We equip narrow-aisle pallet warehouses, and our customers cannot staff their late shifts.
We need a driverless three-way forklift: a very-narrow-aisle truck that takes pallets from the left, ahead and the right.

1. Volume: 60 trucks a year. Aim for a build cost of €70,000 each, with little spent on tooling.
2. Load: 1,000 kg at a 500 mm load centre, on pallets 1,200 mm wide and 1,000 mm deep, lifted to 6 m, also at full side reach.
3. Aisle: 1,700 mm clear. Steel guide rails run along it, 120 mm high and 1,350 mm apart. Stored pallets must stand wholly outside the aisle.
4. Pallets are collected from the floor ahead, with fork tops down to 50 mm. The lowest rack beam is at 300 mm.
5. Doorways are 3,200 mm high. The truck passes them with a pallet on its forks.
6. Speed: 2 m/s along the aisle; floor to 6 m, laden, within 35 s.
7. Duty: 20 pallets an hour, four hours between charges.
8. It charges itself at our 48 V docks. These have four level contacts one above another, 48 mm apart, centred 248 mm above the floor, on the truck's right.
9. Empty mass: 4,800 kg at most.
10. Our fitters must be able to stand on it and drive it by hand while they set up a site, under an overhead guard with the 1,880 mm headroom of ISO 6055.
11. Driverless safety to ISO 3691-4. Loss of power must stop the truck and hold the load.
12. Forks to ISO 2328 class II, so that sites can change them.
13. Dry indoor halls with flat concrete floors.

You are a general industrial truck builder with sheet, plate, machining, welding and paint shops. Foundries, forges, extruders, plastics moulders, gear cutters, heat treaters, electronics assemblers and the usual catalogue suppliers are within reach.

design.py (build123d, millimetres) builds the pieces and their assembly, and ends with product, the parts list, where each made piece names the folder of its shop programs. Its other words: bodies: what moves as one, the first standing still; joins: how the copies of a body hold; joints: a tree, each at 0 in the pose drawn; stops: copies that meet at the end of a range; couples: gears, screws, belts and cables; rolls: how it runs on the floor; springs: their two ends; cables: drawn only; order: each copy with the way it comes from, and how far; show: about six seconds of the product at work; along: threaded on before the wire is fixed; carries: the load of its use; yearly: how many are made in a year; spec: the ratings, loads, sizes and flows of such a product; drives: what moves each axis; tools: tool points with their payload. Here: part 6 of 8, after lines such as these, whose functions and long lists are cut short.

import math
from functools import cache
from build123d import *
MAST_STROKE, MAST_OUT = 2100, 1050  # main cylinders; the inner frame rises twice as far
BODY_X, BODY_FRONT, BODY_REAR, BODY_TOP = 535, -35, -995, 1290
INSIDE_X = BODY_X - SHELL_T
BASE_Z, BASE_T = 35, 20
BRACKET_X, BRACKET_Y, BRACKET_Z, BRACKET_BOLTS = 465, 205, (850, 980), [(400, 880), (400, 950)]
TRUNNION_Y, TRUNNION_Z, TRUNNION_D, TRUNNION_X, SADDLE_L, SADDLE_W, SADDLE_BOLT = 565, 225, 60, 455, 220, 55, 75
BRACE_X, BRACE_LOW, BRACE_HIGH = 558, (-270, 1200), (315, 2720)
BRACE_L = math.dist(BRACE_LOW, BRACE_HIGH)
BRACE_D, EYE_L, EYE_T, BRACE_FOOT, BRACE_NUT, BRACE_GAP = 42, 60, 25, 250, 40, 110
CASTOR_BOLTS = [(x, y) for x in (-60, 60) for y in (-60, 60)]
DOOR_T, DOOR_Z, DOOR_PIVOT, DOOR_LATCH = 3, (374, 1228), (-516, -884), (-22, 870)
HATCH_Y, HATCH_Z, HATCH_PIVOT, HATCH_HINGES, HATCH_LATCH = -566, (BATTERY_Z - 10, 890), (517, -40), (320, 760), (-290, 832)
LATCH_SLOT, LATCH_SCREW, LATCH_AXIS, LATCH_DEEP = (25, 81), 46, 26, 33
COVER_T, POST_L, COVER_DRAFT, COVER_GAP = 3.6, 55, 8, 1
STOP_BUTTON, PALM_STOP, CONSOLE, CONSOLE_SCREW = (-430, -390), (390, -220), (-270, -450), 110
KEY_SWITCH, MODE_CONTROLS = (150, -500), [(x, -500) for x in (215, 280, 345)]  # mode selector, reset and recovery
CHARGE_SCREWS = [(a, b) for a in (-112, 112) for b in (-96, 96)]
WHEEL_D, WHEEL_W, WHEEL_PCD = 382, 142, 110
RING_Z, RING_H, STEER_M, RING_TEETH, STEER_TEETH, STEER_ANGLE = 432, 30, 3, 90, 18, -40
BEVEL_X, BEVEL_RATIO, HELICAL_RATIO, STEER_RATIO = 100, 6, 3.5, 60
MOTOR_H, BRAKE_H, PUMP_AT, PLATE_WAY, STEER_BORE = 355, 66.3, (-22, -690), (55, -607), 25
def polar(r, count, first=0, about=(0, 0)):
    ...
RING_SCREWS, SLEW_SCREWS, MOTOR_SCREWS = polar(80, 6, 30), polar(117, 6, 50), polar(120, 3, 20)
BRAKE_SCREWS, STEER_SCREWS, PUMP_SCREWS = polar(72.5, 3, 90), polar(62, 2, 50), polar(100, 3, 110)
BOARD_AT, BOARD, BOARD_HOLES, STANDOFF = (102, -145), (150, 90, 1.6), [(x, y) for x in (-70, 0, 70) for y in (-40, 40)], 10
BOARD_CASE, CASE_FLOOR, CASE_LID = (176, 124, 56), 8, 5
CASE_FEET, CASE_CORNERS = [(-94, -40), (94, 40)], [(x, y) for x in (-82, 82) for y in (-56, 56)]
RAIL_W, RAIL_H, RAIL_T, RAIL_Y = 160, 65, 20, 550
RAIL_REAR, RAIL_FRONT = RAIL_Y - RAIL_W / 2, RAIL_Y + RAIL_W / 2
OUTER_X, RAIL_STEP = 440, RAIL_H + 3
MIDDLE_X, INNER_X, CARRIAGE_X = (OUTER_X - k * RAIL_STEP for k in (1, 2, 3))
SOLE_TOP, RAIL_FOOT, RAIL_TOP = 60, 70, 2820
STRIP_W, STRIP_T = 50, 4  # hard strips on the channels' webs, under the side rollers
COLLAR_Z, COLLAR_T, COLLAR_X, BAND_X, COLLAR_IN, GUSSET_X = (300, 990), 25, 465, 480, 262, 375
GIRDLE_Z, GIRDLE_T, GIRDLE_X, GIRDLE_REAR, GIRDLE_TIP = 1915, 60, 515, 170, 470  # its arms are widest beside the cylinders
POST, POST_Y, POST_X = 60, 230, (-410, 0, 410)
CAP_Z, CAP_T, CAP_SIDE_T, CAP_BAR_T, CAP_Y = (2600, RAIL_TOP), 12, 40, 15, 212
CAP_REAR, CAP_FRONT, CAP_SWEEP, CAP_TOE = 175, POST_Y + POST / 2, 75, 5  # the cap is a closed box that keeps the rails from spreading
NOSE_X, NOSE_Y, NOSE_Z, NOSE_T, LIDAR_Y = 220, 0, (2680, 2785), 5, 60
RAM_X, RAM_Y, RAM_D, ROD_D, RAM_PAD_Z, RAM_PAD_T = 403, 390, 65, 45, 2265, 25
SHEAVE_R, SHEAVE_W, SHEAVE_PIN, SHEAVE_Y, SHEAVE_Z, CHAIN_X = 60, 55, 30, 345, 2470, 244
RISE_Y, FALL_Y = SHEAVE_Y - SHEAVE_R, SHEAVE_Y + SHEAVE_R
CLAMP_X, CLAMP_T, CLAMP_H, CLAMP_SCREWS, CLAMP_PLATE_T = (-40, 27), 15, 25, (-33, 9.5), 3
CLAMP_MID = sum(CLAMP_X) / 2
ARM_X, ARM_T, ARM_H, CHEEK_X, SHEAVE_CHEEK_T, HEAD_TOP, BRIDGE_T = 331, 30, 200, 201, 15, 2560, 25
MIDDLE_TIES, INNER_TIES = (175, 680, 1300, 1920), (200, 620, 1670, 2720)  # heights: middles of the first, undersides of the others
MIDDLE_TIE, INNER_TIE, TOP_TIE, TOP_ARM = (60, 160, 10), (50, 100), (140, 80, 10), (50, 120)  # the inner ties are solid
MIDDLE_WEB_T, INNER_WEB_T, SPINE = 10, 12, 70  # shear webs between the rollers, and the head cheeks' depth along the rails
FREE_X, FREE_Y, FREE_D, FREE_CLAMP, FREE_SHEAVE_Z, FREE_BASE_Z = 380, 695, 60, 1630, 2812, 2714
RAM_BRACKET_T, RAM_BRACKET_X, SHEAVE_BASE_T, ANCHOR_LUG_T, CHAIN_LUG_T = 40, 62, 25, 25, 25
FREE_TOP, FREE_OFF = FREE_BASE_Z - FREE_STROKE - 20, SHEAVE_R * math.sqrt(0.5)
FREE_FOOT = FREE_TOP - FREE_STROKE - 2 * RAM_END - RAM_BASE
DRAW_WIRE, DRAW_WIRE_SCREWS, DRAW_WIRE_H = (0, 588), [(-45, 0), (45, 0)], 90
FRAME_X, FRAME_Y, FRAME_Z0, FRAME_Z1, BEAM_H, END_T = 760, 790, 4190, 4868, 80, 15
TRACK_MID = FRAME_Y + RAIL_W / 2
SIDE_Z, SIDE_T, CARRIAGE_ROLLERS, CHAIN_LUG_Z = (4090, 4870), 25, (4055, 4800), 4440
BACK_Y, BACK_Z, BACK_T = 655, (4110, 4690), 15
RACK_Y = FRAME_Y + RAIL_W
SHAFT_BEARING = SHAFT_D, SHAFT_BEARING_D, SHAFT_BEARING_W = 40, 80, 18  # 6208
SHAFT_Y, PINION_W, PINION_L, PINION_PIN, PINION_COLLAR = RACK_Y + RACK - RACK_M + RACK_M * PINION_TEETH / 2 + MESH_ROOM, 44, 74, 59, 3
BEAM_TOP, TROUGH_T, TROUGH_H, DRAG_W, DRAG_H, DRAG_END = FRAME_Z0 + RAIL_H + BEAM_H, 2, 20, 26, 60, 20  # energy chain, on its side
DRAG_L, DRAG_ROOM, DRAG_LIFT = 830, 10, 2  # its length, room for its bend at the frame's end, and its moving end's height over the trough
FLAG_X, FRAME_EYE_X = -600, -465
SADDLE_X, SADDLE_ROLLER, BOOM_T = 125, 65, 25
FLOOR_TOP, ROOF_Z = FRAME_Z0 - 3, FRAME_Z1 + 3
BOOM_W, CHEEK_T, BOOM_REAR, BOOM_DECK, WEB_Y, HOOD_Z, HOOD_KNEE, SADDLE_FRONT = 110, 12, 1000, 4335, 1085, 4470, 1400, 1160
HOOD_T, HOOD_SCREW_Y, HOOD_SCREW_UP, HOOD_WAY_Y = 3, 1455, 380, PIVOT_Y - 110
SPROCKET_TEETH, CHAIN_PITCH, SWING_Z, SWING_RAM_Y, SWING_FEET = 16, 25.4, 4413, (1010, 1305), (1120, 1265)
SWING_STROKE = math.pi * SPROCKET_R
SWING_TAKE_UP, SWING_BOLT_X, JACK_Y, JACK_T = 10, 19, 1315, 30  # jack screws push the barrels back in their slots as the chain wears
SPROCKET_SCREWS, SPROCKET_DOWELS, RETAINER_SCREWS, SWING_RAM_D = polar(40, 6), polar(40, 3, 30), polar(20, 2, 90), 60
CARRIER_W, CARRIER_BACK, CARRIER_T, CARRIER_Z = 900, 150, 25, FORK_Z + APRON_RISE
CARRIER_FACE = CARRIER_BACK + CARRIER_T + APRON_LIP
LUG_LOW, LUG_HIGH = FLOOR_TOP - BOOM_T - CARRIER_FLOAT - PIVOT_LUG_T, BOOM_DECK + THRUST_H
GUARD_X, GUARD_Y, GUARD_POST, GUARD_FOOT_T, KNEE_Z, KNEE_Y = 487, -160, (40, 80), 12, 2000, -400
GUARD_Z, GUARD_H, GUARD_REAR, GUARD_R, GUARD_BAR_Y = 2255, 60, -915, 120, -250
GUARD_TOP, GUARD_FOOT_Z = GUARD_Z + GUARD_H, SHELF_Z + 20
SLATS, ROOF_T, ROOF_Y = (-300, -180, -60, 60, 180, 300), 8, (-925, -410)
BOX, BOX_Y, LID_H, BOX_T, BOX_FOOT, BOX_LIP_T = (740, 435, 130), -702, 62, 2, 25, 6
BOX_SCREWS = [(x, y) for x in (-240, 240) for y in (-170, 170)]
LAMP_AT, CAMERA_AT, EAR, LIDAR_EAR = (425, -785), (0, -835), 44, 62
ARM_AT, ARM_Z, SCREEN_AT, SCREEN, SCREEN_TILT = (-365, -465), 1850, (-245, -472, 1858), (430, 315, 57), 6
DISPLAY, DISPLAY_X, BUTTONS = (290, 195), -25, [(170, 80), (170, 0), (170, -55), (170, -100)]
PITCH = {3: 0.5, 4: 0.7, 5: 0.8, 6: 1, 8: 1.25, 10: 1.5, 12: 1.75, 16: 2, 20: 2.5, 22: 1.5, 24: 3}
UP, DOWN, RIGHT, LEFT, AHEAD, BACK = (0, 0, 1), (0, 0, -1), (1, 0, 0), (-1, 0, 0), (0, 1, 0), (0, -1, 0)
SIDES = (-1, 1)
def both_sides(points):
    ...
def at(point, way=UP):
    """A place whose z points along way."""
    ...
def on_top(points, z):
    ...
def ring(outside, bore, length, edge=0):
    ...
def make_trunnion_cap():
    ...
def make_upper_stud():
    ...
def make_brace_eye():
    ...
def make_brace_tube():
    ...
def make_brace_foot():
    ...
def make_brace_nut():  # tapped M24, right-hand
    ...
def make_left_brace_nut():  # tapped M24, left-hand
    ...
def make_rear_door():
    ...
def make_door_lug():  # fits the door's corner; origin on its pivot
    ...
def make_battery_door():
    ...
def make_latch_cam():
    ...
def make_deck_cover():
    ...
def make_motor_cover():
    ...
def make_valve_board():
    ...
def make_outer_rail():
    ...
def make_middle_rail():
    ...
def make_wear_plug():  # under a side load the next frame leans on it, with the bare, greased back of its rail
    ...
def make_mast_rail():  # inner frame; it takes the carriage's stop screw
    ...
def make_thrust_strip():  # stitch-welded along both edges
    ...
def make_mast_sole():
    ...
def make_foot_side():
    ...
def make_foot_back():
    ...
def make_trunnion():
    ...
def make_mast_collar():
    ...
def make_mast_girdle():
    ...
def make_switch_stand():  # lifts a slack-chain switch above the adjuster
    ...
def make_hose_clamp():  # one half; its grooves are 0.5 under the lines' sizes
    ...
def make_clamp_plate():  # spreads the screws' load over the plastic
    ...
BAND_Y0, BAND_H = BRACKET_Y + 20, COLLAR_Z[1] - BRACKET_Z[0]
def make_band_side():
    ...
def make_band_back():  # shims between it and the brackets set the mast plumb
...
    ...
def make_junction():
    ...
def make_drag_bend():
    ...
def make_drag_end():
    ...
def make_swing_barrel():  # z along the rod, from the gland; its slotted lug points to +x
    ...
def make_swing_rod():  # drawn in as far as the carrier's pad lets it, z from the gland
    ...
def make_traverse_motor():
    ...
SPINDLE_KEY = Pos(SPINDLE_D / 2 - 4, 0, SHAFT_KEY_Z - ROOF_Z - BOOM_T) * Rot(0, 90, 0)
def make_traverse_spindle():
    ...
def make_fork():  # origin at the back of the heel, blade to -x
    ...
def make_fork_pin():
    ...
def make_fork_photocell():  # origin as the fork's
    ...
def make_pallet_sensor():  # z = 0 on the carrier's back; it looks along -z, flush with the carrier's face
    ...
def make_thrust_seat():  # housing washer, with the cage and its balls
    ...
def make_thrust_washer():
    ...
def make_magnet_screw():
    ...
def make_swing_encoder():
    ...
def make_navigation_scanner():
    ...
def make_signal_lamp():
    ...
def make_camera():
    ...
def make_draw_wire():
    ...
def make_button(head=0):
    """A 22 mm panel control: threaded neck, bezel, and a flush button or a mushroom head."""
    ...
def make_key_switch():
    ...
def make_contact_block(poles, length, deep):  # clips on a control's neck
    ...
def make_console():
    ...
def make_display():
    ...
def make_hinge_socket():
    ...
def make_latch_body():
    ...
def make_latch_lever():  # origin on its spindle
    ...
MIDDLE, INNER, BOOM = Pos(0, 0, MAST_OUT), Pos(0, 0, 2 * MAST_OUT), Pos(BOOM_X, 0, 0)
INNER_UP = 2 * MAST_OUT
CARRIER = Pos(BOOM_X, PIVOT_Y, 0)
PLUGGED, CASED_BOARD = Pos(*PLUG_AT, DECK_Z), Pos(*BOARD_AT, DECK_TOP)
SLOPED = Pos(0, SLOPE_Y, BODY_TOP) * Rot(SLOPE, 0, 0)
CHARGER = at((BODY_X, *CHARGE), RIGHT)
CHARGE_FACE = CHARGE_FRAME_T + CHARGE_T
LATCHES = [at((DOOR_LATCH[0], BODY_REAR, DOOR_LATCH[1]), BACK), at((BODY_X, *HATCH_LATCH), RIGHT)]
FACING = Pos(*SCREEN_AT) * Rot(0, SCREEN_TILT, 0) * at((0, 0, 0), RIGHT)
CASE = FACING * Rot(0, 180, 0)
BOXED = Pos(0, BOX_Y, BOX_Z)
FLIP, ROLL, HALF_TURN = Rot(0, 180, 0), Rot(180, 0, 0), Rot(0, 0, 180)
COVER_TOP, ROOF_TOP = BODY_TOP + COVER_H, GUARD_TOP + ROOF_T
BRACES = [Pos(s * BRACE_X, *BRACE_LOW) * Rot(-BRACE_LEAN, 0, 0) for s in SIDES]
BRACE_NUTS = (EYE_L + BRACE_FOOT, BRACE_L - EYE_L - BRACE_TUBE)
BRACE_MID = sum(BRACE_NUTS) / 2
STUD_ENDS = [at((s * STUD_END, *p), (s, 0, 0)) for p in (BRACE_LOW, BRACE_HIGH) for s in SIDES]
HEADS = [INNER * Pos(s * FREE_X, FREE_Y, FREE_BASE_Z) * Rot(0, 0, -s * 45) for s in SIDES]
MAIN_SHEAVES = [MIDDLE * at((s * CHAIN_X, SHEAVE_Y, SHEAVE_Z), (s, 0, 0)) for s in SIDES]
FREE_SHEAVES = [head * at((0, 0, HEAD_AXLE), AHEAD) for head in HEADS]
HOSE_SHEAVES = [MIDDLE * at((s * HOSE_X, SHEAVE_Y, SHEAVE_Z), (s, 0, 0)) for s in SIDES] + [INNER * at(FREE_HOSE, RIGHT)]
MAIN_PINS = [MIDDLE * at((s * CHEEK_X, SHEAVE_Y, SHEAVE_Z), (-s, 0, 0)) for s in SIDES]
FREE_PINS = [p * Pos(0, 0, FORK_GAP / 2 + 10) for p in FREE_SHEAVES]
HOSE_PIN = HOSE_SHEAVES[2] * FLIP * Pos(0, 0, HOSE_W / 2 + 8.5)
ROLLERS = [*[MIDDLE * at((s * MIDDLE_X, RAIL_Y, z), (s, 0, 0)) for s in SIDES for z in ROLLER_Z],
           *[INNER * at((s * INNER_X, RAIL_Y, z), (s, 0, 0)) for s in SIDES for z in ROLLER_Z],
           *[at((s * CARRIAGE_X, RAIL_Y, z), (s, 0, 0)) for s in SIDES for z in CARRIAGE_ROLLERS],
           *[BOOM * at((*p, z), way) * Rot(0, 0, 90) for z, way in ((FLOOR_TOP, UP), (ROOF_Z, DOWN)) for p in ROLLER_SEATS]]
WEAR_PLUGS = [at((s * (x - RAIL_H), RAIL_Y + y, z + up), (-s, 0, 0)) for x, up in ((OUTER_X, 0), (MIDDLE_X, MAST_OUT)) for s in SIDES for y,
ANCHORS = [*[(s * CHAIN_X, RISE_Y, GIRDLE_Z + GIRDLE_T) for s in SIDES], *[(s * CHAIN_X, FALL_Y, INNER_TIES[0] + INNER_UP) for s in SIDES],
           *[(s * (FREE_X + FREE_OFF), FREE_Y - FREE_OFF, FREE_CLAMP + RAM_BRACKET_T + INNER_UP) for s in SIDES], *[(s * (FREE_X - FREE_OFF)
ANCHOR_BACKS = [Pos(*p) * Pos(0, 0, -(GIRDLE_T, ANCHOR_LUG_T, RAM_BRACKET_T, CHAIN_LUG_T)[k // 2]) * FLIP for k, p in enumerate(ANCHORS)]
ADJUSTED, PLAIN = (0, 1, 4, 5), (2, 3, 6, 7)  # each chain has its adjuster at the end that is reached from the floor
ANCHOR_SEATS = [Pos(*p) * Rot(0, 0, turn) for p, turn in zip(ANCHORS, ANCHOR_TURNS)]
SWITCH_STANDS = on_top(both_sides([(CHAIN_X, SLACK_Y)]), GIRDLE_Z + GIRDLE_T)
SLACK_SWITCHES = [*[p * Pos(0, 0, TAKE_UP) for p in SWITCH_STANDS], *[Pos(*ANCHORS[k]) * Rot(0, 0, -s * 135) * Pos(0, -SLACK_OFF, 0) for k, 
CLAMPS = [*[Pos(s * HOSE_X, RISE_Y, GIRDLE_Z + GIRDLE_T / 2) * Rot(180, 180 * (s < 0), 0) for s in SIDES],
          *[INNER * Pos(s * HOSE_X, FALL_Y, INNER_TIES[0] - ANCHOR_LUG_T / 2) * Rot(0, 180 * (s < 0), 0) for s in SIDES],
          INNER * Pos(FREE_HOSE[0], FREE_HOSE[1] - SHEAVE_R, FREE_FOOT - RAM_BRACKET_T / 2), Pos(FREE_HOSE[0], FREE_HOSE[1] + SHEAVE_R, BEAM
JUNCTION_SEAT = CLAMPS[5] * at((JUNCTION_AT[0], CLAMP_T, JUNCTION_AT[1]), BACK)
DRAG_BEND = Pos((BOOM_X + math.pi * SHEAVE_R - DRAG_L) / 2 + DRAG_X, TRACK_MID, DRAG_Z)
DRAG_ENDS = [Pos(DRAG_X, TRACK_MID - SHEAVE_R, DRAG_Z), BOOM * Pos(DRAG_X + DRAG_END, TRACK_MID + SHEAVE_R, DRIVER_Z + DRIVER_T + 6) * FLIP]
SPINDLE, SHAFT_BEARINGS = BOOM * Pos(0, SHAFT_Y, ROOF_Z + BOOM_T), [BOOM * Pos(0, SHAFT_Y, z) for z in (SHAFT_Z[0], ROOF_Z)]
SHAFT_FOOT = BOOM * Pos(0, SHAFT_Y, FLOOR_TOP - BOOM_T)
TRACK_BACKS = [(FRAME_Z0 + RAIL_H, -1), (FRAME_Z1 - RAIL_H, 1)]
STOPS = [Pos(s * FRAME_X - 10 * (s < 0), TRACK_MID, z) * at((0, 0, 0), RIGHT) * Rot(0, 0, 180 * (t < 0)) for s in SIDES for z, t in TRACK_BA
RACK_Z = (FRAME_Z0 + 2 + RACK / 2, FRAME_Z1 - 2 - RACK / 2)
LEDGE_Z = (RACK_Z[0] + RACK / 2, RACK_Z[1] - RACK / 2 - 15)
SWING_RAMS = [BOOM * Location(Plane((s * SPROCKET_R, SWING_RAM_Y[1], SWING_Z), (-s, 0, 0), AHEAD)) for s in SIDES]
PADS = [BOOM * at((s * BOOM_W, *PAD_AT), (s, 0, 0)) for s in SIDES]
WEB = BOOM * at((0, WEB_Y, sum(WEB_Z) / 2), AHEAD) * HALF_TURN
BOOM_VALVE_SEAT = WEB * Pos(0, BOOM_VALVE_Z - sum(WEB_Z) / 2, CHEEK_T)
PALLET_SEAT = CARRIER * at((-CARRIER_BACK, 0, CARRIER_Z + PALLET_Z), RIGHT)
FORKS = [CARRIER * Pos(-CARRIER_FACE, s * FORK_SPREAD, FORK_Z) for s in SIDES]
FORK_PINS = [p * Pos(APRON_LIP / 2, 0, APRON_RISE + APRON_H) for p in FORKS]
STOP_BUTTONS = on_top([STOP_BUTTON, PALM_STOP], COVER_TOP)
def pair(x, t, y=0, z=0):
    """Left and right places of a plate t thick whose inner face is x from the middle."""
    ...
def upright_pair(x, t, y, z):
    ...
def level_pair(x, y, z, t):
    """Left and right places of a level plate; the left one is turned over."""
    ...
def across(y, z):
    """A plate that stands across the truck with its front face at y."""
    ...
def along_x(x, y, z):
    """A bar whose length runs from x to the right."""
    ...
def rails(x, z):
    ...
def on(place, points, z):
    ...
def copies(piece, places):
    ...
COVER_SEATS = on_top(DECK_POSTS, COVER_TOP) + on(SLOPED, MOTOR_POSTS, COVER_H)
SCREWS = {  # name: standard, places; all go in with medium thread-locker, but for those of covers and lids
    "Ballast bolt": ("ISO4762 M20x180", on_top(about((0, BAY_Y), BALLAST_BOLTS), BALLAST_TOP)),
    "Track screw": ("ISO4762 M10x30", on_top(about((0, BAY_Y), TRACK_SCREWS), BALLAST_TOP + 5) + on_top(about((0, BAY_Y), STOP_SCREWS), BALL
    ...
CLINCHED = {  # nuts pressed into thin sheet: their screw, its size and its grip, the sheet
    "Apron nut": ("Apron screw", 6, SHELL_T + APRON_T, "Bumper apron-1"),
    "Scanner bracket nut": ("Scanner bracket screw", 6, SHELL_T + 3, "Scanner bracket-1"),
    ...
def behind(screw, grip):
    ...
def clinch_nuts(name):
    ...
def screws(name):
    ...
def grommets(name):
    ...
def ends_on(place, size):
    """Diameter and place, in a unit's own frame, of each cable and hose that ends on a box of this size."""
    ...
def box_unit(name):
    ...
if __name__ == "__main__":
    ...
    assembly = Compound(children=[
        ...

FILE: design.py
        CASED_BOARD * Pos(0, 0, BOARD_CASE[2]) * make_case_lid(),  # Board case lid-1
        *copies(make_standoff(), on(CASED_BOARD, BOARD_HOLES, CASE_FLOOR)),  # Standoff
        CASED_BOARD * Pos(0, 0, CASE_FLOOR + STANDOFF) * make_valve_board(),  # Valve board-1
        Location() * make_rear_door(),  # Rear door-1
        *copies(make_door_lug(), [Pos(*DOOR_PIVOT, z) for z in (DOOR_Z[0], DOOR_Z[1] - 7)]),  # Door lug
        Pos(*DOOR_PIVOT, DOOR_Z[0] - 1.6) * ring(16, 8.4, 1.6),  # Door washer-1
        Pos(INSIDE_X, 0, 0) * make_battery_door(),  # Battery door-1
        *copies(make_hinge_socket(), [Pos(*HATCH_PIVOT, z) for z in HATCH_HINGES]),  # Hinge socket
        *copies(make_latch_body(), LATCHES),  # Latch body
        *copies(make_latch_lever(), [p * Pos(0, LATCH_AXIS, 0) for p in LATCHES]),  # Latch lever
        *copies(make_latch_cam(), [p * Pos(0, LATCH_AXIS, -LATCH_DEEP - 4) for p in LATCHES]),  # Latch cam
        *copies(make_lock_nut(), behind("Door latch screw", DOOR_T + 3)),  # Door latch nut
        Pos(0, 0, BODY_TOP) * make_deck_cover(),  # Deck cover-1
        SLOPED * make_motor_cover(),  # Motor cover-1
        STOP_BUTTONS[0] * make_button(40),  # Stop button-1
        STOP_BUTTONS[1] * make_button(60),  # Palm stop-1
        *copies(make_contact_block(2, 38, 47), STOP_BUTTONS),  # Stop contacts
        Pos(*KEY_SWITCH, COVER_TOP) * make_key_switch(),  # Key switch-1
        Pos(*KEY_SWITCH, COVER_TOP) * make_contact_block(2, 38, 47),  # Key contacts-1
        Pos(*MODE_CONTROLS[0], COVER_TOP) * make_key_switch(),  # Mode selector-1
        Pos(*MODE_CONTROLS[1], COVER_TOP) * make_button(),  # Reset button-1
        Pos(*MODE_CONTROLS[2], COVER_TOP) * make_key_switch(),  # Recovery switch-1
        *copies(make_contact_block(2, 38, 47), on_top(MODE_CONTROLS, COVER_TOP)),  # Mode contacts
        Pos(*CONSOLE, COVER_TOP) * make_console(),  # Console-1
        *copies(make_panel_nut(), on_top([STOP_BUTTON, PALM_STOP, KEY_SWITCH, *MODE_CONTROLS], BODY_TOP + POST_L - 5) + on(FACING, BUTTONS, -BOX_T - 5)),  # Panel nut
        Pos(0, 0, BASE_Z) * make_mast_sole(),  # Mast sole-1
        *copies(make_outer_rail(), rails(OUTER_X, SOLE_TOP)),  # Outer rail
        across(CAP_Y + CAP_T, (BASE_Z + COLLAR_Z[0]) / 2) * make_foot_back(),  # Foot back-1
        *copies(make_foot_side(), pair(OUTER_X, CAP_T)),  # Foot side
        *copies(make_trunnion(), [at((s * (OUTER_X + CAP_T), TRUNNION_Y, TRUNNION_Z), (s, 0, 0)) for s in SIDES]),  # Trunnion
        *copies(make_mast_collar(), [Pos(0, 0, z) for z in COLLAR_Z]),  # Mast collar
        *copies(make_band_side(), upright_pair(OUTER_X, BAND_X - OUTER_X, (BAND_Y0 + RAIL_FRONT - 12) / 2, BRACKET_Z[0] + BAND_H / 2)),  # Band side
        across(BAND_Y0 + 20, BRACKET_Z[0] + BAND_H / 2) * make_band_back(),  # Band back-1
        *copies(make_lower_post(), [Pos(x, POST_Y, COLLAR_Z[1] + COLLAR_T) for x in POST_X]),  # Lower post
        Pos(0, 0, GIRDLE_Z) * make_mast_girdle(),  # Mast girdle-1
        *copies(make_upper_post(), [Pos(x, POST_Y, GIRDLE_Z + GIRDLE_T) for x in POST_X]),  # Upper post
        *copies(make_cap_bar(), [Pos(0, 0, z) for z in (CAP_Z[0], CAP_Z[1] - CAP_BAR_T)]),  # Cap bar
        across(CAP_REAR + CAP_BAR_T, sum(CAP_Z) / 2) * make_cap_back(),  # Cap back-1
        across(CAP_FRONT, sum(CAP_Z) / 2) * make_cap_front(),  # Cap front-1
        *copies(make_cap_side(), pair(OUTER_X, CAP_SIDE_T)),  # Cap side
        *copies(make_upper_stud(), [at((s * (OUTER_X + CAP_SIDE_T), *BRACE_HIGH), (s, 0, 0)) for s in SIDES]),  # Upper stud
        Pos(0, 0, NOSE_Z[0]) * make_nose_wall(),  # Nose wall-1
        *copies(make_nose_plate(), [Pos(0, 0, z) for z in (NOSE_Z[0] - NOSE_T, NOSE_Z[1])]),  # Nose plate
        Pos(0, LIDAR_Y, NOSE_Z[1] + NOSE_T) * make_navigation_scanner(),  # Navigation scanner-1
        Pos(*DRAW_WIRE, SOLE_TOP) * make_draw_wire(),  # Height encoder-1
        *copies(make_trunnion_cap(), [p * HALF_TURN for p in upright_pair(TRUNNION_X, SADDLE_W, TRUNNION_Y, TRUNNION_Z)]),  # Trunnion cap
        *copies(make_brace_eye(), [b * p for b in BRACES for p in (Location(), Pos(0, 0, BRACE_L) * FLIP)]),  # Brace eye
        *copies(make_brace_foot(), [b * Pos(0, 0, EYE_L) for b in BRACES]),  # Brace foot
        *copies(make_brace_tube(), [b * Pos(0, 0, BRACE_NUTS[1]) for b in BRACES]),  # Brace tube
        *copies(make_brace_nut(), [b * Pos(0, 0, BRACE_NUTS[0]) for b in BRACES]),  # Brace nut
        *copies(make_left_brace_nut(), [b * Pos(0, 0, BRACE_NUTS[1]) * FLIP for b in BRACES]),  # Left brace nut
        *copies(make_brace_rod(), [b * Pos(0, 0, BRACE_MID) for b in BRACES]),  # Brace rod
        *copies(make_nut(24), [b * Pos(0, 0, BRACE_NUTS[0] + BRACE_NUT) for b in BRACES]),  # Brace lock nut
        *copies(make_nut(24), [b * Pos(0, 0, BRACE_NUTS[1] - BRACE_NUT) * FLIP for b in BRACES]),  # Left lock nut
        *copies(ring(37, 13, 3), STUD_ENDS),  # Brace washer
        *copies(make_main_barrel(), [Pos(s * RAM_X, RAM_Y, SOLE_TOP) for s in SIDES]),  # Main barrel
        *copies(make_main_rod(), on(MIDDLE, both_sides([(RAM_X, RAM_Y)]), RAM_PAD_Z)),  # Main rod
        *copies(make_cylinder_strap(), level_pair(RAM_X, RAM_Y, GIRDLE_Z + GIRDLE_T, 6)),  # Cylinder strap
        *copies(make_middle_rail(), rails(MIDDLE_X, RAIL_FOOT + MAST_OUT)),  # Middle rail
        *copies(make_mast_rail(), rails(INNER_X, RAIL_FOOT + INNER_UP)),  # Mast rail
        *copies(make_wear_plug(), WEAR_PLUGS),  # Wear plug
        *copies(make_thrust_strip(), [p for x, up in ((OUTER_X, 0), (MIDDLE_X, MAST_OUT), (INNER_X, INNER_UP)) for p in upright_pair(x - RAIL_T - STRIP_T, STRIP_T, RAIL_Y, (RAIL_FOOT + RAIL_TOP) / 2 + up)]),  # Thrust strip
        *copies(make_middle_tie(), [MIDDLE * along_x(-ARM_X, TIE_Y, z) for z in MIDDLE_TIES]),  # Middle tie
        *copies(make_tie_arm(), [MIDDLE * p for z in MIDDLE_TIES for p in upright_pair(ARM_X, ARM_T, (RAIL_REAR + ARM_REAR) / 2, z)]),  # Tie arm
        MIDDLE * across(TIE_Y + MIDDLE_WEB_T / 2, sum(MIDDLE_TIES[:2]) / 2) * make_middle_web(),  # Middle web-1
        *copies(make_head_cheek(), pair(ARM_X, ARM_T, 0, MAST_OUT)),  # Head cheek

        *copies(make_sheave_cheek(), pair(CHEEK_X, SHEAVE_CHEEK_T, SHEAVE_Y, SHEAVE_Z + MAST_OUT)),  # Sheave cheek
        *copies(make_head_bridge(), on(MIDDLE, both_sides([((ARM_X + ARM_T + CHEEK_X) / 2, SHEAVE_Y)]), HEAD_TOP)),  # Head bridge
        *copies(make_rod_pad(), level_pair(RAM_X, RAM_Y, RAM_PAD_Z + MAST_OUT, RAM_PAD_T)),  # Rod pad
        *copies(make_top_arm(), upright_pair(MIDDLE_X - TOP_ARM[0], TOP_ARM[0], (RAIL_REAR + TOP_ARM_REAR) / 2, RAIL_TOP - TOP_ARM[1] / 2 + MAST_OUT)),  # Top arm
        MIDDLE * along_x(TOP_ARM[0] - MIDDLE_X, TOP_TIE_Y, TOP_TIE_Z) * make_top_tie(),  # Top tie-1
        *copies(make_inner_tie(), [INNER * along_x(-INNER_X, INNER_TIE_Y, z + INNER_TIE[1] / 2) for z in INNER_TIES]),  # Inner tie
        INNER * across(RAIL_REAR, INNER_TIES[1] - INNER_BAYS[0] / 2) * make_inner_web(),  # Inner web-1
        *copies(make_inner_post(), [INNER * Pos(0, INNER_TIE_Y, z + INNER_TIE[1]) for z in INNER_TIES[1:3]]),  # Inner post
        *copies(make_anchor_lug(), level_pair(CHAIN_X, FALL_Y, INNER_TIES[0] - ANCHOR_LUG_T + INNER_UP, ANCHOR_LUG_T)),  # Anchor lug
        INNER * along_x(-OVERRUN_LUG[2] / 2, RAIL_REAR - INNER_WEB_T - OVERRUN_LUG[0] / 2, OVERRUN_Z) * make_overrun_lug(),  # Overrun lug-1
        CLAMPS[4] * make_hose_lug(),  # Hose lug-1
        CLAMPS[5] * make_clamp_stand(),  # Clamp stand-1
        *copies(make_hose_clamp(), [clamp * half for clamp in CLAMPS for half in (Location(), ROLL)]),  # Hose clamp
        *copies(make_clamp_plate(), [clamp * at((CLAMP_MID, -CLAMP_T, 0), BACK) for clamp in CLAMPS]),  # Clamp plate
        *copies(make_slack_switch(), SLACK_SWITCHES),  # Slack-chain switch
        *copies(make_switch_stand(), SWITCH_STANDS),  # Switch stand
        JUNCTION_SEAT * make_junction(),  # Carriage junction-1
        *copies(make_carriage_rest(), on(INNER, both_sides([(sum(REST_X) / 2, RAIL_FRONT + 15)]), REST_Z - 25)),  # Carriage rest
        *copies(make_ram_foot(), level_pair(FREE_X, FREE_Y, FREE_FOOT - RAM_BRACKET_T + INNER_UP, RAM_BRACKET_T)),  # Ram foot
        *copies(make_ram_clamp(), level_pair(FREE_X, FREE_Y, FREE_CLAMP + INNER_UP, RAM_BRACKET_T)),  # Ram clamp
        *copies(make_free_barrel(), [INNER * Pos(s * FREE_X, FREE_Y, FREE_FOOT) * Rot(0, 0, 180 * (s < 0)) for s in SIDES]),  # Free barrel
        *copies(make_free_rod(), HEADS),  # Free rod
        *copies(make_sheave_base(), HEADS),  # Sheave base
        *copies(make_sheave_side(), [head * across(y, SHEAVE_BASE_T + FORK_CHEEK_H / 2) for head in HEADS for y in (-FORK_GAP / 2, FORK_GAP / 2 + 10)]),  # Sheave side
        *copies(make_chain_guard(), [head * Pos(0, 0, SHEAVE_BASE_T + FORK_CHEEK_H) for head in HEADS]),  # Chain guard
        INNER * Pos(FREE_X, FREE_Y, FREE_BASE_Z) * make_hose_arm(),  # Hose arm-1
        *copies(make_sheave_hub(), MAIN_SHEAVES + FREE_SHEAVES),  # Sheave hub
        *copies(make_sheave_wheel(), MAIN_SHEAVES + FREE_SHEAVES),  # Chain sheave
        *copies(make_hose_sheave(), HOSE_SHEAVES),  # Hose sheave
        *copies(make_main_sheave_pin(), MAIN_PINS),  # Main sheave pin
        *copies(make_free_sheave_pin(), FREE_PINS),  # Free sheave pin
        HOSE_PIN * make_hose_sheave_pin(),  # Hose sheave pin-1
        *copies(make_circlip(30), [p * Pos(0, 0, -grip - 1.55) for pins, grip in ((MAIN_PINS, MAIN_GRIP), (FREE_PINS, FREE_GRIP), ([HOSE_PIN], HOSE_GRIP)) for p in pins]),  # Sheave circlip
        *copies(make_chain_anchor(), [ANCHOR_SEATS[k] for k in PLAIN]),  # Chain anchor
        *copies(make_chain_adjuster(), [ANCHOR_SEATS[k] for k in ADJUSTED]),  # Chain adjuster
        *copies(make_nut(16), [Pos(*p) for p in ANCHORS] + ANCHOR_BACKS),  # Anchor nut
        *copies(make_roller_hub(), ROLLERS),  # Roller hub
        *copies(make_roller_ring(), ROLLERS),  # Roller ring
        *copies(make_carriage_side(), pair(CARRIAGE_X - SIDE_T, SIDE_T)),  # Carriage side
        across(BACK_Y, sum(BACK_Z) / 2) * make_carriage_back(),  # Carriage back-1
        *copies(make_chain_lug(), level_pair(FREE_X - FREE_OFF, FREE_Y + FREE_OFF, CHAIN_LUG_Z, CHAIN_LUG_T)),  # Chain lug
        *copies(make_frame_beam(), [along_x(END_T - FRAME_X, TRACK_MID, z - t * BEAM_H / 2) for z, t in TRACK_BACKS]),  # Frame beam
        *copies(make_frame_track(), [Location(Plane((-FRAME_X, TRACK_MID, z), (0, 0, -t), RIGHT)) for z, t in TRACK_BACKS]),  # Frame track
        *copies(make_track_strip(), [Pos(0, TRACK_MID, z + t * (RAIL_T + STRIP_T / 2) - STRIP_T / 2) for z, t in TRACK_BACKS]),  # Track strip
        Pos(0, TRACK_MID, BEAM_TOP) * make_chain_trough(),  # Chain trough-1
        DRAG_BEND * make_drag_bend(),  # Energy chain-1
        *copies(make_drag_end(), DRAG_ENDS),  # Chain end
        BOOM * Pos(0, 0, DRIVER_Z) * make_chain_driver(),  # Chain driver-1
        at((FRAME_EYE_X, FRAME_Y, BEAM_TOP), BACK) * make_frame_eye(),  # Frame eye-1
        *copies(make_frame_end(), upright_pair(FRAME_X - END_T, END_T, TRACK_MID, (FRAME_Z0 + FRAME_Z1) / 2)),  # Frame end
        *copies(make_rack_ledge(), [Pos(0, RACK_Y + 14, z) for z in LEDGE_Z]),  # Rack ledge
        Pos(FLAG_X, FRAME_Y, FRAME_Z1) * make_sensor_flag(),  # Sensor flag-1
        Pos(FRAME_X + 10, FRAME_Y, FRAME_Z1) * make_sensor_plate(),  # Sensor plate-1
        *copies(make_rack(), [Pos(0, RACK_Y, z) for z in RACK_Z]),  # Rack
        *copies(make_track_stop(), STOPS),  # Track stop
        BOOM * Pos(0, 0, FLOOR_TOP - BOOM_T) * make_boom_floor(),  # Boom floor-1
        *copies(make_boom_cheek(), [BOOM * Pos(s * (BOOM_W - CHEEK_T / 2), 0, 0) for s in SIDES]),  # Boom cheek
        BOOM * Pos(0, 0, BOOM_DECK - BOOM_T) * make_boom_deck(),  # Boom deck-1
        BOOM * Pos(0, sum(SEAT_Y) / 2, BOOM_DECK) * make_cylinder_seat(),  # Cylinder seat-1
        BOOM * across(SEAT_Y[1], SWING_Z) * make_jack_block(),  # Jack block-1
        *copies(make_nut(12), [BOOM * at((s * SWING_BOLT_X, SEAT_Y[1], SWING_Z), AHEAD) for s in SIDES]),  # Jack nut
        *copies(ring(30, 17, 3), on(BOOM, SEAT_SCREWS, SWING_Z + SWING_LUG / 2)),  # Swing ram washer
        WEB * make_boom_web(),  # Boom web-1
        BOOM * Pos(0, 0, ROOF_Z) * make_boom_roof(),  # Boom roof-1
        CARRIER * Pos(0, 0, FLOOR_TOP - BOOM_T) * make_pivot_hub(),  # Pivot hub-1
        CARRIER * Pos(0, 0, FLOOR_TOP - BOOM_T) * NIPPLE_SEAT * make_grease_nipple(),  # Grease nipple-1
        *copies(make_pivot_bush(), [CARRIER * Pos(0, 0, z) for z in (FLOOR_TOP - BOOM_T, BOOM_DECK - 50)]),  # Pivot bush
        *copies(make_bearing_inner(*SHAFT_BEARING), SHAFT_BEARINGS),  # Shaft bearing inner
        *copies(make_bearing_outer(*SHAFT_BEARING), SHAFT_BEARINGS),  # Shaft bearing outer
        SHAFT_FOOT * make_bearing_cap(),  # Bearing cap-1
        *screws("Bearing cap screw"),  # Bearing cap screw
        BOOM * Pos(0, SHAFT_Y, SHAFT_Z[0]) * make_pinion_shaft(),  # Pinion shaft-1
        *copies(make_traverse_pinion(), [BOOM * at((0, SHAFT_Y, z), way) for z, way in zip(PINION_Z, (UP, DOWN))]),  # Traverse pinion
        *copies(make_rod(12, 0, 60), [BOOM * along_x(-30, SHAFT_Y, z) for z in PIN_Z]),  # Pinion pin
        SPINDLE * make_traverse_motor(),  # Traverse motor-1
        SPINDLE * make_traverse_spindle(),  # Traverse spindle-1
        SPINDLE * SPINDLE_KEY * make_key(),  # Traverse key-1
        *copies(make_swing_barrel(), SWING_RAMS),  # Swing barrel
        *copies(make_swing_rod(), [SWING_RAMS[0], SWING_RAMS[1] * Pos(0, 0, SWING_STROKE)]),  # Swing rod
        BOOM_VALVE_SEAT * make_boom_valve(ends_on(BOOM_VALVE_SEAT, BOOM_VALVE)),  # Boom valve-1
        *copies(make_swing_pad(), PADS),  # Swing pad
        BOOM * make_boom_hood(),  # Boom hood-1
        CARRIER * Pos(0, 0, HOOD_Z + HOOD_T) * make_swing_encoder(),  # Swing encoder-1
        CARRIER * Pos(0, 0, BOOM_DECK) * make_thrust_seat(),  # Thrust seat-1
        CARRIER * Pos(0, 0, LUG_HIGH) * FLIP * make_thrust_washer(),  # Thrust washer-1
        CARRIER * Pos(-CARRIER_FACE, 0, CARRIER_Z) * make_carrier_face(),  # Carrier face-1
        CARRIER * Pos(-CARRIER_BACK - CARRIER_T, 0, CARRIER_Z) * make_carrier_back(),  # Carrier back-1
        *copies(make_carrier_lug(), [CARRIER * Pos(0, 0, z) for z in (LUG_LOW, LUG_HIGH)]),  # Carrier lug
        CARRIER * Pos(0, 0, LUG_LOW) * make_pivot_shaft(),  # Pivot shaft-1
        *copies(make_sprocket_spacer(), [CARRIER * Pos(0, 0, z - SPACER_H) for z in SPROCKET_Z]),  # Sprocket spacer
        *copies(make_swing_sprocket(), [CARRIER * Pos(0, 0, z) for z in SPROCKET_Z]),  # Swing sprocket
        *copies(make_rod(12, 0, 80), on(CARRIER, SPROCKET_DOWELS, RETAINER_Z - 80)),  # Sprocket dowel
        CARRIER * Pos(0, 0, RETAINER_Z) * make_pivot_retainer(),  # Pivot retainer-1
        CARRIER * Pos(0, 0, RETAINER_Z + 8) * make_magnet_screw(),  # Magnet screw-1
        *copies(make_fork(), FORKS),  # Fork
        *copies(make_fork_photocell(), FORKS),  # Fork photocell
        PALLET_SEAT * make_pallet_sensor(),  # Pallet sensor-1
        *copies(make_fork_pin(), FORK_PINS),  # Fork pin
        *copies(make_guard_foot(), level_pair(GUARD_X, GUARD_Y, GUARD_FOOT_Z, GUARD_FOOT_T)),  # Guard foot
        *copies(make_guard_post(), [Pos(s * GUARD_X, GUARD_Y, POST_FOOT) for s in SIDES]),  # Guard post
        *copies(make_guard_knee(), [Pos(s * GUARD_X, 0, 0) for s in SIDES]),  # Guard knee
        Pos(-GUARD_X, KNEE_Y, GUARD_Z + GUARD_H / 2) * make_guard_rim(),  # Guard rim-1
        along_x(GUARD_POST[0] / 2 - GUARD_X, GUARD_BAR_Y, GUARD_Z + GUARD_H / 2) * make_guard_bar(),  # Guard bar-1
        *copies(make_guard_slat(), [along_x(x - 5, sum(SLAT_Y) / 2, GUARD_TOP - (GUARD_H - 10) / 2) for x in SLATS]),  # Guard slat
        Pos(0, 0, GUARD_TOP) * make_guard_roof(),  # Guard roof-1
        *copies(make_box_foot(), on(BOXED, BOX_SCREWS, -BOX_FOOT)),  # Box foot
        BOXED * make_roof_box(),  # Roof box-1
        *copies(make_box_lip(), [BOXED * across(y, BOX[2]) for y in (BOX_T + BOX_LIP_T - BOX[1] / 2, BOX[1] / 2 - BOX_T)]),  # Box lip
        *copies(make_end_lip(), [BOXED * p for p in upright_pair(BOX[0] / 2 - 2 * BOX_T, BOX_T, 0, BOX[2])]),  # End lip
        BOXED * Pos(0, 0, BOX[2] + 1 + LID_H) * FLIP * make_box_lid(),  # Box lid-1
        box_unit("Navigation computer"),  # Navigation computer-1
        box_unit("Radio"),  # Radio-1
        Pos(*LAMP_AT, ROOF_TOP) * Rot(0, 0, 90) * make_signal_lamp(),  # Signal lamp-1
        at((*CAMERA_AT, GUARD_TOP), DOWN) * Rot(0, 0, 90) * make_camera(),  # Camera-1
        Pos(*ARM_AT, GUARD_TOP - 6) * make_arm_head(),  # Arm head-1
        Pos(*ARM_AT, ARM_Z) * make_screen_arm(),  # Screen arm-1
        Pos(ARM_AT[0] + 20, ARM_AT[1], ARM_Z) * make_screen_bracket(),  # Screen bracket-1
        CASE * Pos(0, 0, SCREEN[2]) * make_screen_back(),  # Screen back-1
        CASE * make_screen_case(),  # Screen case-1
        FACING * Pos(DISPLAY_X, 0, 0) * make_display(),  # Display-1
        *copies(make_button(), on(FACING, BUTTONS, 0)),  # Screen button
        *copies(make_contact_block(1, 40, 52), on(FACING, BUTTONS, 0)),  # Button contacts
        *copies(ring(24, 8.4, 2), on(CHARGER, CHARGE_SCREWS, CHARGE_FACE)),  # Charge washer
        *copies(ring(18, 6.4, 1.6), COVER_SEATS),  # Cover washer
        *clinch_nuts("Apron nut"),  # Apron nut
        *clinch_nuts("Scanner bracket nut"),  # Scanner bracket nut
        *clinch_nuts("Encoder nut"),  # Encoder nut
        *clinch_nuts("Box unit nut"),  # Box unit nut
        *clinch_nuts("Display nut"),  # Display nut
        *grommets("Nose grommet"),  # Nose grommet
        *grommets("Hood grommet"),  # Hood grommet
        *grommets("Post grommet"),  # Post grommet
        *grommets("Screen grommet"),  # Screen grommet
        *grommets("Roof grommet"),  # Roof grommet
        *grommets("Box grommet"),  # Box grommet
        *grommets("Pedal grommet"),  # Pedal grommet
        *screws("Ballast bolt"),  # Ballast bolt
        *screws("Track screw"),  # Track screw
        *screws("Axle set screw"),  # Axle set screw
        *screws("Castor bolt"),  # Castor bolt
        *screws("Floor screw"),  # Floor screw
        *screws("Pedal screw"),  # Pedal screw
        *screws("Front scanner screw"),  # Front scanner screw
        *screws("Zone sensor screw"),  # Zone sensor screw
        *screws("Junction screw"),  # Junction screw
        *screws("Jack screw"),  # Jack screw
        *screws("Apron screw"),  # Apron screw
        *screws("Scanner bracket screw"),  # Scanner bracket screw
        *screws("Scanner screw"),  # Scanner screw
        *screws("Charge screw"),  # Charge screw
        *screws("Contact screw"),  # Contact screw
        *screws("Wheel bolt"),  # Wheel bolt
        *screws("Ring screw"),  # Ring screw
        *screws("Slewing screw"),  # Slewing screw
        *screws("Motor screw"),  # Motor screw
        *screws("Brake screw"),  # Brake screw
        *screws("Steering screw"),  # Steering screw
        *screws("Steering encoder screw"),  # Steering encoder screw
        *screws("Horn screw"),  # Horn screw
        *screws("Deck screw"),  # Deck screw
        *screws("Tank screw"),  # Tank screw
        *screws("Filter screw"),  # Filter screw
        *screws("Fan screw"),  # Fan screw
        *screws("Gear guard screw"),  # Gear guard screw
        *screws("Unit screw"),  # Unit screw
        *screws("Under-deck screw"),  # Under-deck screw
        *screws("Board screw"),  # Board screw
        *screws("Board case screw"),  # Board case screw
        *screws("Door pivot screw"),  # Door pivot screw
        *screws("Door latch screw"),  # Door latch screw
        *screws("Latch screw"),  # Latch screw
        *screws("Cam screw"),  # Cam screw
        *screws("Cover screw"),  # Cover screw
        *screws("Console screw"),  # Console screw
        *screws("Trunnion bolt"),  # Trunnion bolt
        *screws("Band bolt"),  # Band bolt
        *screws("Brace bolt"),  # Brace bolt
        *screws("Barrel screw"),  # Barrel screw
        *screws("Strap screw"),  # Strap screw
        *screws("Rod bolt"),  # Rod bolt
        *screws("Ram foot bolt"),  # Ram foot bolt
        *screws("Carriage stop"),  # Carriage stop
        *screws("Clamp screw"),  # Clamp screw
        *screws("Slack switch screw"),  # Slack switch screw
        *screws("Chain end screw"),  # Chain end screw
        *screws("Draw wire screw"),  # Draw wire screw
        *screws("Lidar screw"),  # Lidar screw
        *screws("Rack screw"),  # Rack screw
        *screws("Stop bolt"),  # Stop bolt
        *screws("Traverse motor screw"),  # Traverse motor screw
        *screws("Swing ram screw"),  # Swing ram screw
        *screws("Boom valve screw"),  # Boom valve screw
        *screws("Pallet sensor screw"),  # Pallet sensor screw
        *screws("Hood screw"),  # Hood screw
        *screws("Encoder screw"),  # Encoder screw
        *screws("Pad screw"),  # Pad screw
        *screws("Sprocket screw"),  # Sprocket screw
        *screws("Retainer screw"),  # Retainer screw
        *screws("Fork stop"),  # Fork stop
        *screws("Guard bolt"),  # Guard bolt
        *screws("Box screw"),  # Box screw
        *screws("Box unit screw"),  # Box unit screw
        *screws("Lid screw"),  # Lid screw
        *screws("Arm screw"),  # Arm screw
        *screws("Roof unit screw"),  # Roof unit screw
        *screws("Case screw"),  # Case screw
        *screws("Display screw"),  # Display screw
    ])


# ======== Product
def some(name, *numbers):
    return [f"{name}-{k}" for k in numbers]


def span(name, first, last):
    return some(name, *range(first, last + 1))


def each(name):
    """All copies of a screw."""
    return span(name, 1, len(SCREWS[name][1]))


def ones(*names):
    return [f"{name}-1" for name in names]


ORANGE, BLACK, GREY = "#f2700f paint", "#1c1e23 paint", "light grey paint"
S355, S235 = "structural steel S355", "mild steel S235"
MADE = [  # material, finish, pieces
    (S355, ORANGE, ["Base plate", "Leg side", "Leg inside", "Cheek spacer", "Wheel cheek", "Leg deck", "Leg tip", "Leg end", "Guide lug", "Front bulkhead", "Rear bulkhead", "Drive plate", "Castor plate", "Mast bracket", "Bracket flange",
                    "Leg tie", "Scanner shelf", "Trunnion block", "Post shelf", "Lower stud", "Stud doubler"]),
    (S235, ORANGE, ["Leg core", "Body shell", "Partition", "Side cap", "Deck ledge", "Battery guide", "Fan seat", "Cover tab", "Cover post", "Pivot lug", "Door keeper", "Hatch keeper", "Rear door",
                    "Door lug", "Battery door", "Roof box", "Box lip", "End lip", "Box lid", "Arm head", "Screen arm", "Screen bracket", "Screen back", "Screen case"]),

    (S355, BLACK, ["Mast sole", "Outer rail", "Foot back", "Foot side", "Trunnion", "Mast collar", "Band side", "Band back", "Lower post", "Mast girdle", "Upper post", "Cap bar", "Cap back",
                   "Cap side", "Upper stud", "Trunnion cap", "Brace eye", "Brace foot", "Brace tube", "Brace nut", "Left brace nut", "Cylinder strap", "Middle rail", "Mast rail", "Middle tie", "Tie arm", "Head cheek",
                   "Sheave cheek", "Head bridge", "Rod pad", "Top arm", "Top tie", "Middle web", "Inner tie", "Inner web", "Switch stand", "Jack block", "Inner post", "Anchor lug", "Carriage rest", "Ram foot", "Ram clamp", "Sheave base", "Sheave side",
                   "Chain guard", "Carriage side", "Carriage back", "Chain lug", "Frame beam", "Frame track", "Frame end", "Rack ledge", "Track stop", "Boom floor", "Boom cheek",
                   "Boom deck", "Cylinder seat", "Boom web", "Boom roof", "Pivot hub", "Carrier face", "Carrier back", "Carrier lug", "Guard foot", "Guard post", "Guard knee", "Guard rim",
                   "Guard bar", "Guard slat", "Cap front", "Overrun lug", "Hose lug", "Clamp stand", "Chain driver", "Frame eye"]),
    ("wear steel 450 HB", "steel", ["Thrust strip", "Track strip"]),
    (S235, BLACK, ["Grab handle", "Lower ballast", "Upper ballast", "Rear ballast", "Battery stop", "Gear guard", "Floor plate", "Bumper plate", "Bumper apron", "Scanner bracket", "Charge frame",
                   "Tank base", "Tank hood", "Tank side", "Tank front", "Tank back", "Tank port", "Filter seat", "Nose wall", "Nose plate", "Hose arm", "Sensor plate", "Chain trough", "Boom hood", "Guard roof"]),
    (S235, GREY, ["Sensor flag"]),
    ("aluminium 6061-T6", "aluminium", ["Deck plate"]),
    (S235, "zinc steel", ["Wheel spacer", "Box foot", "Latch cam", "Sprocket spacer", "Pivot retainer", "Bearing cap", "Clamp plate"]),
    ("steel C45", "zinc steel", ["Load axle", "Guide pin", "Main sheave pin", "Free sheave pin", "Hose sheave pin"]),
    ("steel C45", "blackened steel", ["Ring gear", "Swing sprocket"]),
    ("steel C45", "steel", ["Rack"]),
    ("alloy steel 42CrMo4", "blackened steel", ["Steering pinion", "Traverse pinion"]),
    ("alloy steel 42CrMo4", "bright steel", ["Pinion shaft", "Pivot shaft"]),
    ("phosphor bronze", "phosphor bronze", ["Pivot bush", "Wear plug"]),
    ("copper", "copper", ["Charge bar", "Contact sleeve"]),
    ("acetal (POM)", "#1e9a52 plastic", ["Charge block"]),
    ("acetal (POM)", "black plastic", ["Hose sheave", "Hose clamp", "Swing pad"]),
    ("ABS", "#1c1e23 plastic", ["Deck cover", "Motor cover"]),
    ("rubber", "grey rubber", ["Floor mat"]),
    ("foam", "black foam", ["Back pad"]),
    ("FR4", "green", ["Valve board"]),
]


def unit(name, material, finish, kg, *threads):
    entry = {"bought": name, "material": material, "finish": finish, "grams": round(1000 * kg)}
    return entry | {"threads": list(threads)} if threads else entry


def thread(d, points, z0, z1, male=False, **hand):
    return [{"male": male, "d": d, "pitch": PITCH[d], "from": [*p, z0], "to": [*p, z1], **hand} for p in points]


AXIS, TREAD, CAST, CASED = [(0, 0)], "#c08a35 plastic", "dark grey paint", "black plastic"
CASTOR_UNIT = "spring-loaded twin-wheel swivel castor, 2 x 180 x 80 polyurethane, 2,500 kg; spring 570 N/mm, 10 kN at ride height, 8 mm each way; hydraulic lock, bore 40, 20 kN, with a monitored 24 V seat valve that shuts without current"
GEARBOX = "helical-bevel wheel gearbox 21:1, 1,500 N m, oil bath, taper bearings, lip seals"
SLEWING = "sealed four-point slewing bearing 130 x 260 x 38"
TRACTION = "AC traction motor 48 V 6.5 kW, 29 N m, with bearing encoder and temperature sensor"
BRAKE = "spring-applied brake 60 N m, 24 V, bore 30, 165 x 66.3"
STEERING = f"planetary gearbox motor 48 V 0.6 kW, {STEER_RATIO}:1, with encoder"
MAIN_RAM = "single-acting piston cylinder, bore 50, rod 45, stroke 2100, 160 bar, base port with hose-burst valve"
FREE_RAM = "single-acting piston cylinder, bore 50, rod 45, stroke 910, 160 bar, base port with hose-burst valve"
SWING_RAM = "pulling hydraulic cylinder 50/22 x 220, 160 bar, with chain clevis and slotted lug"
ORBITAL = "orbital hydraulic motor 125 cm3, SAE A flange, keyed 25 shaft, 200 N m, with multi-turn absolute encoder"
COMBINED = "combined mast bearing 119.4 with weld-on stud and adjustable side roller of 50 kN static, sealed"
SHEAVE = "leaf-chain sheave 132 for LH1244, groove 34, with sealed double-row roller bearing SL04 5006, bore 30, 74 kN static"
THRUST = "axial ball bearing 60 x 85 x 17, greased, 41 kN"
SMALL_BEARING, LARGE_BEARING = "sealed ball bearing 6307, 35 x 80 x 21", "sealed ball bearing 6208, 40 x 80 x 18"
RING_ENCODER = "multi-turn absolute safety encoder 24 V, CAN, with module 3 measuring pinion"
SENSING_FORK = "forged fork ISO 2328 class II A, 122 x 40 x 1050, with a 24 V photocell in its tip"
SEALED_CASE = "die-cast case 176 x 124 x 61, IP67, with a clear, sealed lid and six cable glands"
LATCH = "flush lever latch with 8 mm square spindle"
MODE_NAMES = ("Mode selector", "Reset button", "Recovery switch")
BOUGHT = {
    "Battery": unit("sealed lithium iron phosphate traction battery 48 V 400 Ah in a ballasted steel crate, with BMS (protection, shunt, charge count, thermistors, CAN and pilot line), heater and 500 A fuse", "steel", CAST, 650),
    "Roller track": unit("battery roller track 930, 8 rollers", "steel", "zinc steel", 6.4),
    "Load wheel": unit("polyurethane load wheel 150 x 160, seats for 6307, 2,500 kg", "polyurethane on steel", TREAD, 10.5),
    "Wheel bearing inner": unit(SMALL_BEARING, "bearing steel", "steel", 0.17),
    "Wheel bearing outer": unit(SMALL_BEARING, "bearing steel", "steel", 0.29),
    "Shaft bearing inner": unit(LARGE_BEARING, "bearing steel", "steel", 0.15),
    "Shaft bearing outer": unit(LARGE_BEARING, "bearing steel", "steel", 0.22),
    "Guide roller": unit("polyurethane guide roller 80 x 61, bore 20, with bearings", "polyurethane on steel", TREAD, 1),
    "Guide circlip": unit("shaft circlip DIN 471 20 x 1.2, groove 19 x 1.3", "spring steel", "blackened steel", 0.002),
    "Steering circlip": unit("shaft circlip DIN 471 25 x 1.2, groove 23.9 x 1.3", "spring steel", "blackened steel", 0.002),
    "Sheave circlip": unit("shaft circlip DIN 471 30 x 1.5, groove 28.6 x 1.6", "spring steel", "blackened steel", 0.004),
    "Castor top": unit(CASTOR_UNIT, "steel", "zinc steel", 4.8, *thread(12, CASTOR_BOLTS, 0, -CASTOR_PLATE_T)),
    "Castor plunger": unit(CASTOR_UNIT, "steel", "steel", 2),
    "Castor spring": unit(CASTOR_UNIT, "spring steel", "blackened steel", 2),
    "Castor fork": unit(CASTOR_UNIT, "steel", "zinc steel", 5.5),
    "Castor lock": unit(CASTOR_UNIT, "steel", "steel", 0.7),
    "Lock piston": unit(CASTOR_UNIT, "steel, hard chromed", "chrome", 0.4),
    "Lock valve": unit(CASTOR_UNIT, "steel", "zinc steel", 0.7),
    "Castor wheel": unit(CASTOR_UNIT, "polyurethane on cast iron", TREAD, 7),
    "Hip pad": unit("moulded polyurethane hip pad", "foam", "black foam", 0.3),
    "Bumper edge": unit("pressure-sensitive safety edge, 8.2 kohm, rubber profile", "rubber", "black rubber", 1.6),
    "Rear scanner": unit("safety laser scanner 24 V 3 W, 270 degrees, 4 m field, PL d, IP65", "aluminium", CASED, 0.25, *thread(4, both_sides([(20, 0)]), 0, -10)),
    "Front scanner": unit("safety laser scanner 24 V 6 W, 270 degrees, 5 m field, PL d, IP65", "aluminium", CASED, 0.5),
    "Zone sensor": unit("safety distance switch 24 V 2 W, 50 to 1,000 mm, two outputs, PL d, IP67", "aluminium", CASED, 0.2),
    "Dead-man pedal": unit("flat dead-man foot switch, 2 NO, IP67", "aluminium", "black rubber", 0.5),
    "Slack-chain switch": unit("safety limit switch with roller lever, 2 NC, IP67", "zinc", CASED, 0.2),
    "Pallet sensor": unit("pallet and rack laser distance sensor 24 V 3 W, CAN, with two switch inputs, IP67", "aluminium", CASED, 0.35),
    "Cable lug": unit("right-angle tube lug 35 mm2, M8", "copper", "copper", 0.015),
    "Contact nut": {"bought": "ISO4032 M8"},
    "Gear case": unit(GEARBOX, "cast iron", CAST, 24, *thread(10, RING_SCREWS, RING_Z, RING_Z - 20)),
    "Output shaft": unit(GEARBOX, "steel", "steel", 8.5, *thread(12, polar(WHEEL_PCD / 2, 5), 14, 38.8)),
    "Bevel shaft": unit(GEARBOX, "steel", "steel", 3.6),
    "Input pinion": unit(GEARBOX, "steel", "steel", 0.4),
    "Drive wheel": unit("polyurethane drive wheel 382 x 142, 5 holes on 110, 3,000 kg", "polyurethane on steel", TREAD, 24),
    "Slewing inner": unit(SLEWING, "bearing steel", "steel", 3.8),
    "Slewing outer": unit(SLEWING, "bearing steel", "steel", 6.1, *thread(10, SLEW_SCREWS, SLEW_H, SLEW_H - 25)),
    "Traction stator": unit(TRACTION, "steel", CAST, 44, *thread(8, BRAKE_SCREWS, MOTOR_H, MOTOR_H - 18)),
    "Traction rotor": unit(TRACTION, "steel", "steel", 18),
    "Brake body": unit(BRAKE, "steel", "zinc steel", 5.2),
    "Brake disc": unit(BRAKE, "steel", "steel", 0.6),
    "Steering motor": unit(STEERING, "steel", CAST, 10),
    "Steering shaft": unit(STEERING, "steel", "steel", 0.7),
    "Steering key": unit("parallel key DIN6885 A 8 x 7 x 28, steel C45", "steel C45", "bright steel", 0.012),
    "Steering encoder": unit(RING_ENCODER, "aluminium", "aluminium", 0.45),
    "Measuring pinion": unit(RING_ENCODER, "steel", "steel", 0.3),
    "Traverse key": unit("parallel key DIN6885 A 8 x 7 x 28, steel C45", "steel C45", "bright steel", 0.012),
    "Pump set": unit("AC pump motor 48 V 7.5 kW with 12 cm3 gear pump, 160 bar", "steel", CAST, 48),
    "Oil filter": unit("tank-top return filter 40 l/min with breather", "aluminium", "aluminium", 0.7),
    "Traction inverter": unit("AC motor inverter 48 V 450 A with two-channel safe torque off, precharge from its key input, brake driver, CAN, IP65", "aluminium", "aluminium", 4.2),
    "Pump inverter": unit("AC motor inverter 48 V 450 A with two-channel safe torque off, precharge from its key input, CAN, IP65", "aluminium", "aluminium", 4.2),
    "Steering controller": unit("steering controller 48 V 50 A, with inrush limiter, CAN, IP65", "aluminium", "aluminium", 0.9),
    "Converter": unit("DC converter 48 V to 24 V, 400 W, fused, IP65", "aluminium", "aluminium", 0.9),
    "Main contactor": unit("sealed main contactor 48 V 600 A, coil 24 V, with mirror contact", "plastic", CASED, 1.4),
    "Main fuse": unit("fuse 355 A in covered holder", "plastic", CASED, 0.2),
    "Fuse block": unit("covered fuse block 80 V, three ways: 15 A, 50 A and 125 A", "plastic", CASED, 0.25),
    "Charge contactor": unit("sealed charging contactor 48 V 150 A, coil 24 V", "plastic", CASED, 0.45),
    "Fan": unit("ribbed-frame fan 120 x 25, 24 V 4 W, 135 m3/h", "plastic", CASED, 0.17),
    "Fan grille": unit("wire finger grille for a 120 fan", "steel", "zinc steel", 0.05),
    "Vehicle controller": unit("vehicle controller 24 V 10 W, CAN and Ethernet, IP67", "aluminium", CASED, 0.6),
    "Battery plug": unit("battery connector DIN 43589, 48 V 640 A, keyed, with four auxiliary contacts: the battery's half, with grip", "plastic", CASED, 0.7),
    "Battery socket": unit("battery connector DIN 43589, 48 V 640 A, keyed, with four auxiliary contacts: the truck's half, with latch", "plastic", CASED, 0.7),
    "Minus bar": unit("covered copper bus bar 600 A, six studs", "copper", CASED, 0.6),
    "Heat sink": unit("finned heat sink 400 x 160 x 48 with blower 24 V 12 W, 0.07 K/W", "aluminium", "aluminium", 3),
    "Board case": unit(SEALED_CASE, "aluminium", "aluminium", 0.7, *thread(3, BOARD_HOLES, CASE_FLOOR, 1), *thread(4, CASE_CORNERS, BOARD_CASE[2], BOARD_CASE[2] - 14)),
    "Board case lid": unit(SEALED_CASE, "PC", "clear", 0.13),
    "Energy chain": unit(f"plastic energy chain 26 x 60, bend radius 60, {DRAG_L} long", "plastic", CASED, 0.6),
    "Chain end": unit("end bracket for a 26 x 60 energy chain, with strain relief", "plastic", CASED, 0.03),
    "Valve block": unit("proportional lift and lowering valve block 24 V, 40 l/min, with relief valve, pressure sensor and seat valves that shut without current", "steel", "zinc steel", 17),
    "Boom valve": unit("two-section valve block 24 V with lock valves and CAN node, IP67", "aluminium", "aluminium", 4),
    "Standoff": unit("brass board pillar M3, 10 high, with 6 mm stud", "brass", "brass", 0.002, *thread(3, AXIS, 0, -6, True), *thread(3, AXIS, STANDOFF, STANDOFF - 7)),
    "Hinge pin": unit("weld-on hinge half 16 x 40 with 10 mm pin", "mild steel", ORANGE, 0.085),
    "Hinge socket": unit("weld-on hinge half 16 x 40 with 10 mm socket", "mild steel", ORANGE, 0.055),
    "Door washer": {"bought": "ISO7089 M8"},
    "Door latch nut": {"bought": "ISO10511 M4"},
    **{name: {"bought": f"CLINCH M{d}"} for name, (_, d, *_) in CLINCHED.items()},
    "Latch body": unit(LATCH, "zinc", BLACK, 0.2),
    "Latch lever": unit(LATCH, "zinc", BLACK, 0.09, *thread(5, AXIS, -LATCH_DEEP - 3.9, 10 - LATCH_DEEP)),
    "Stop button": unit("emergency stop button 22 mm, 40 mm head, twist release", "plastic", "red plastic", 0.03, *thread(22, AXIS, 0, -13, True)),
    "Palm stop": unit("emergency stop button 22 mm, 60 mm head, twist release", "plastic", "red plastic", 0.05, *thread(22, AXIS, 0, -13, True)),
    "Stop contacts": unit("clip-on contact block for a 22 mm stop button, 2 NC", "plastic", "grey plastic", 0.028),
    "Key switch": unit("key switch 22 mm, two positions", "plastic", CASED, 0.06, *thread(22, AXIS, 0, -13, True)),
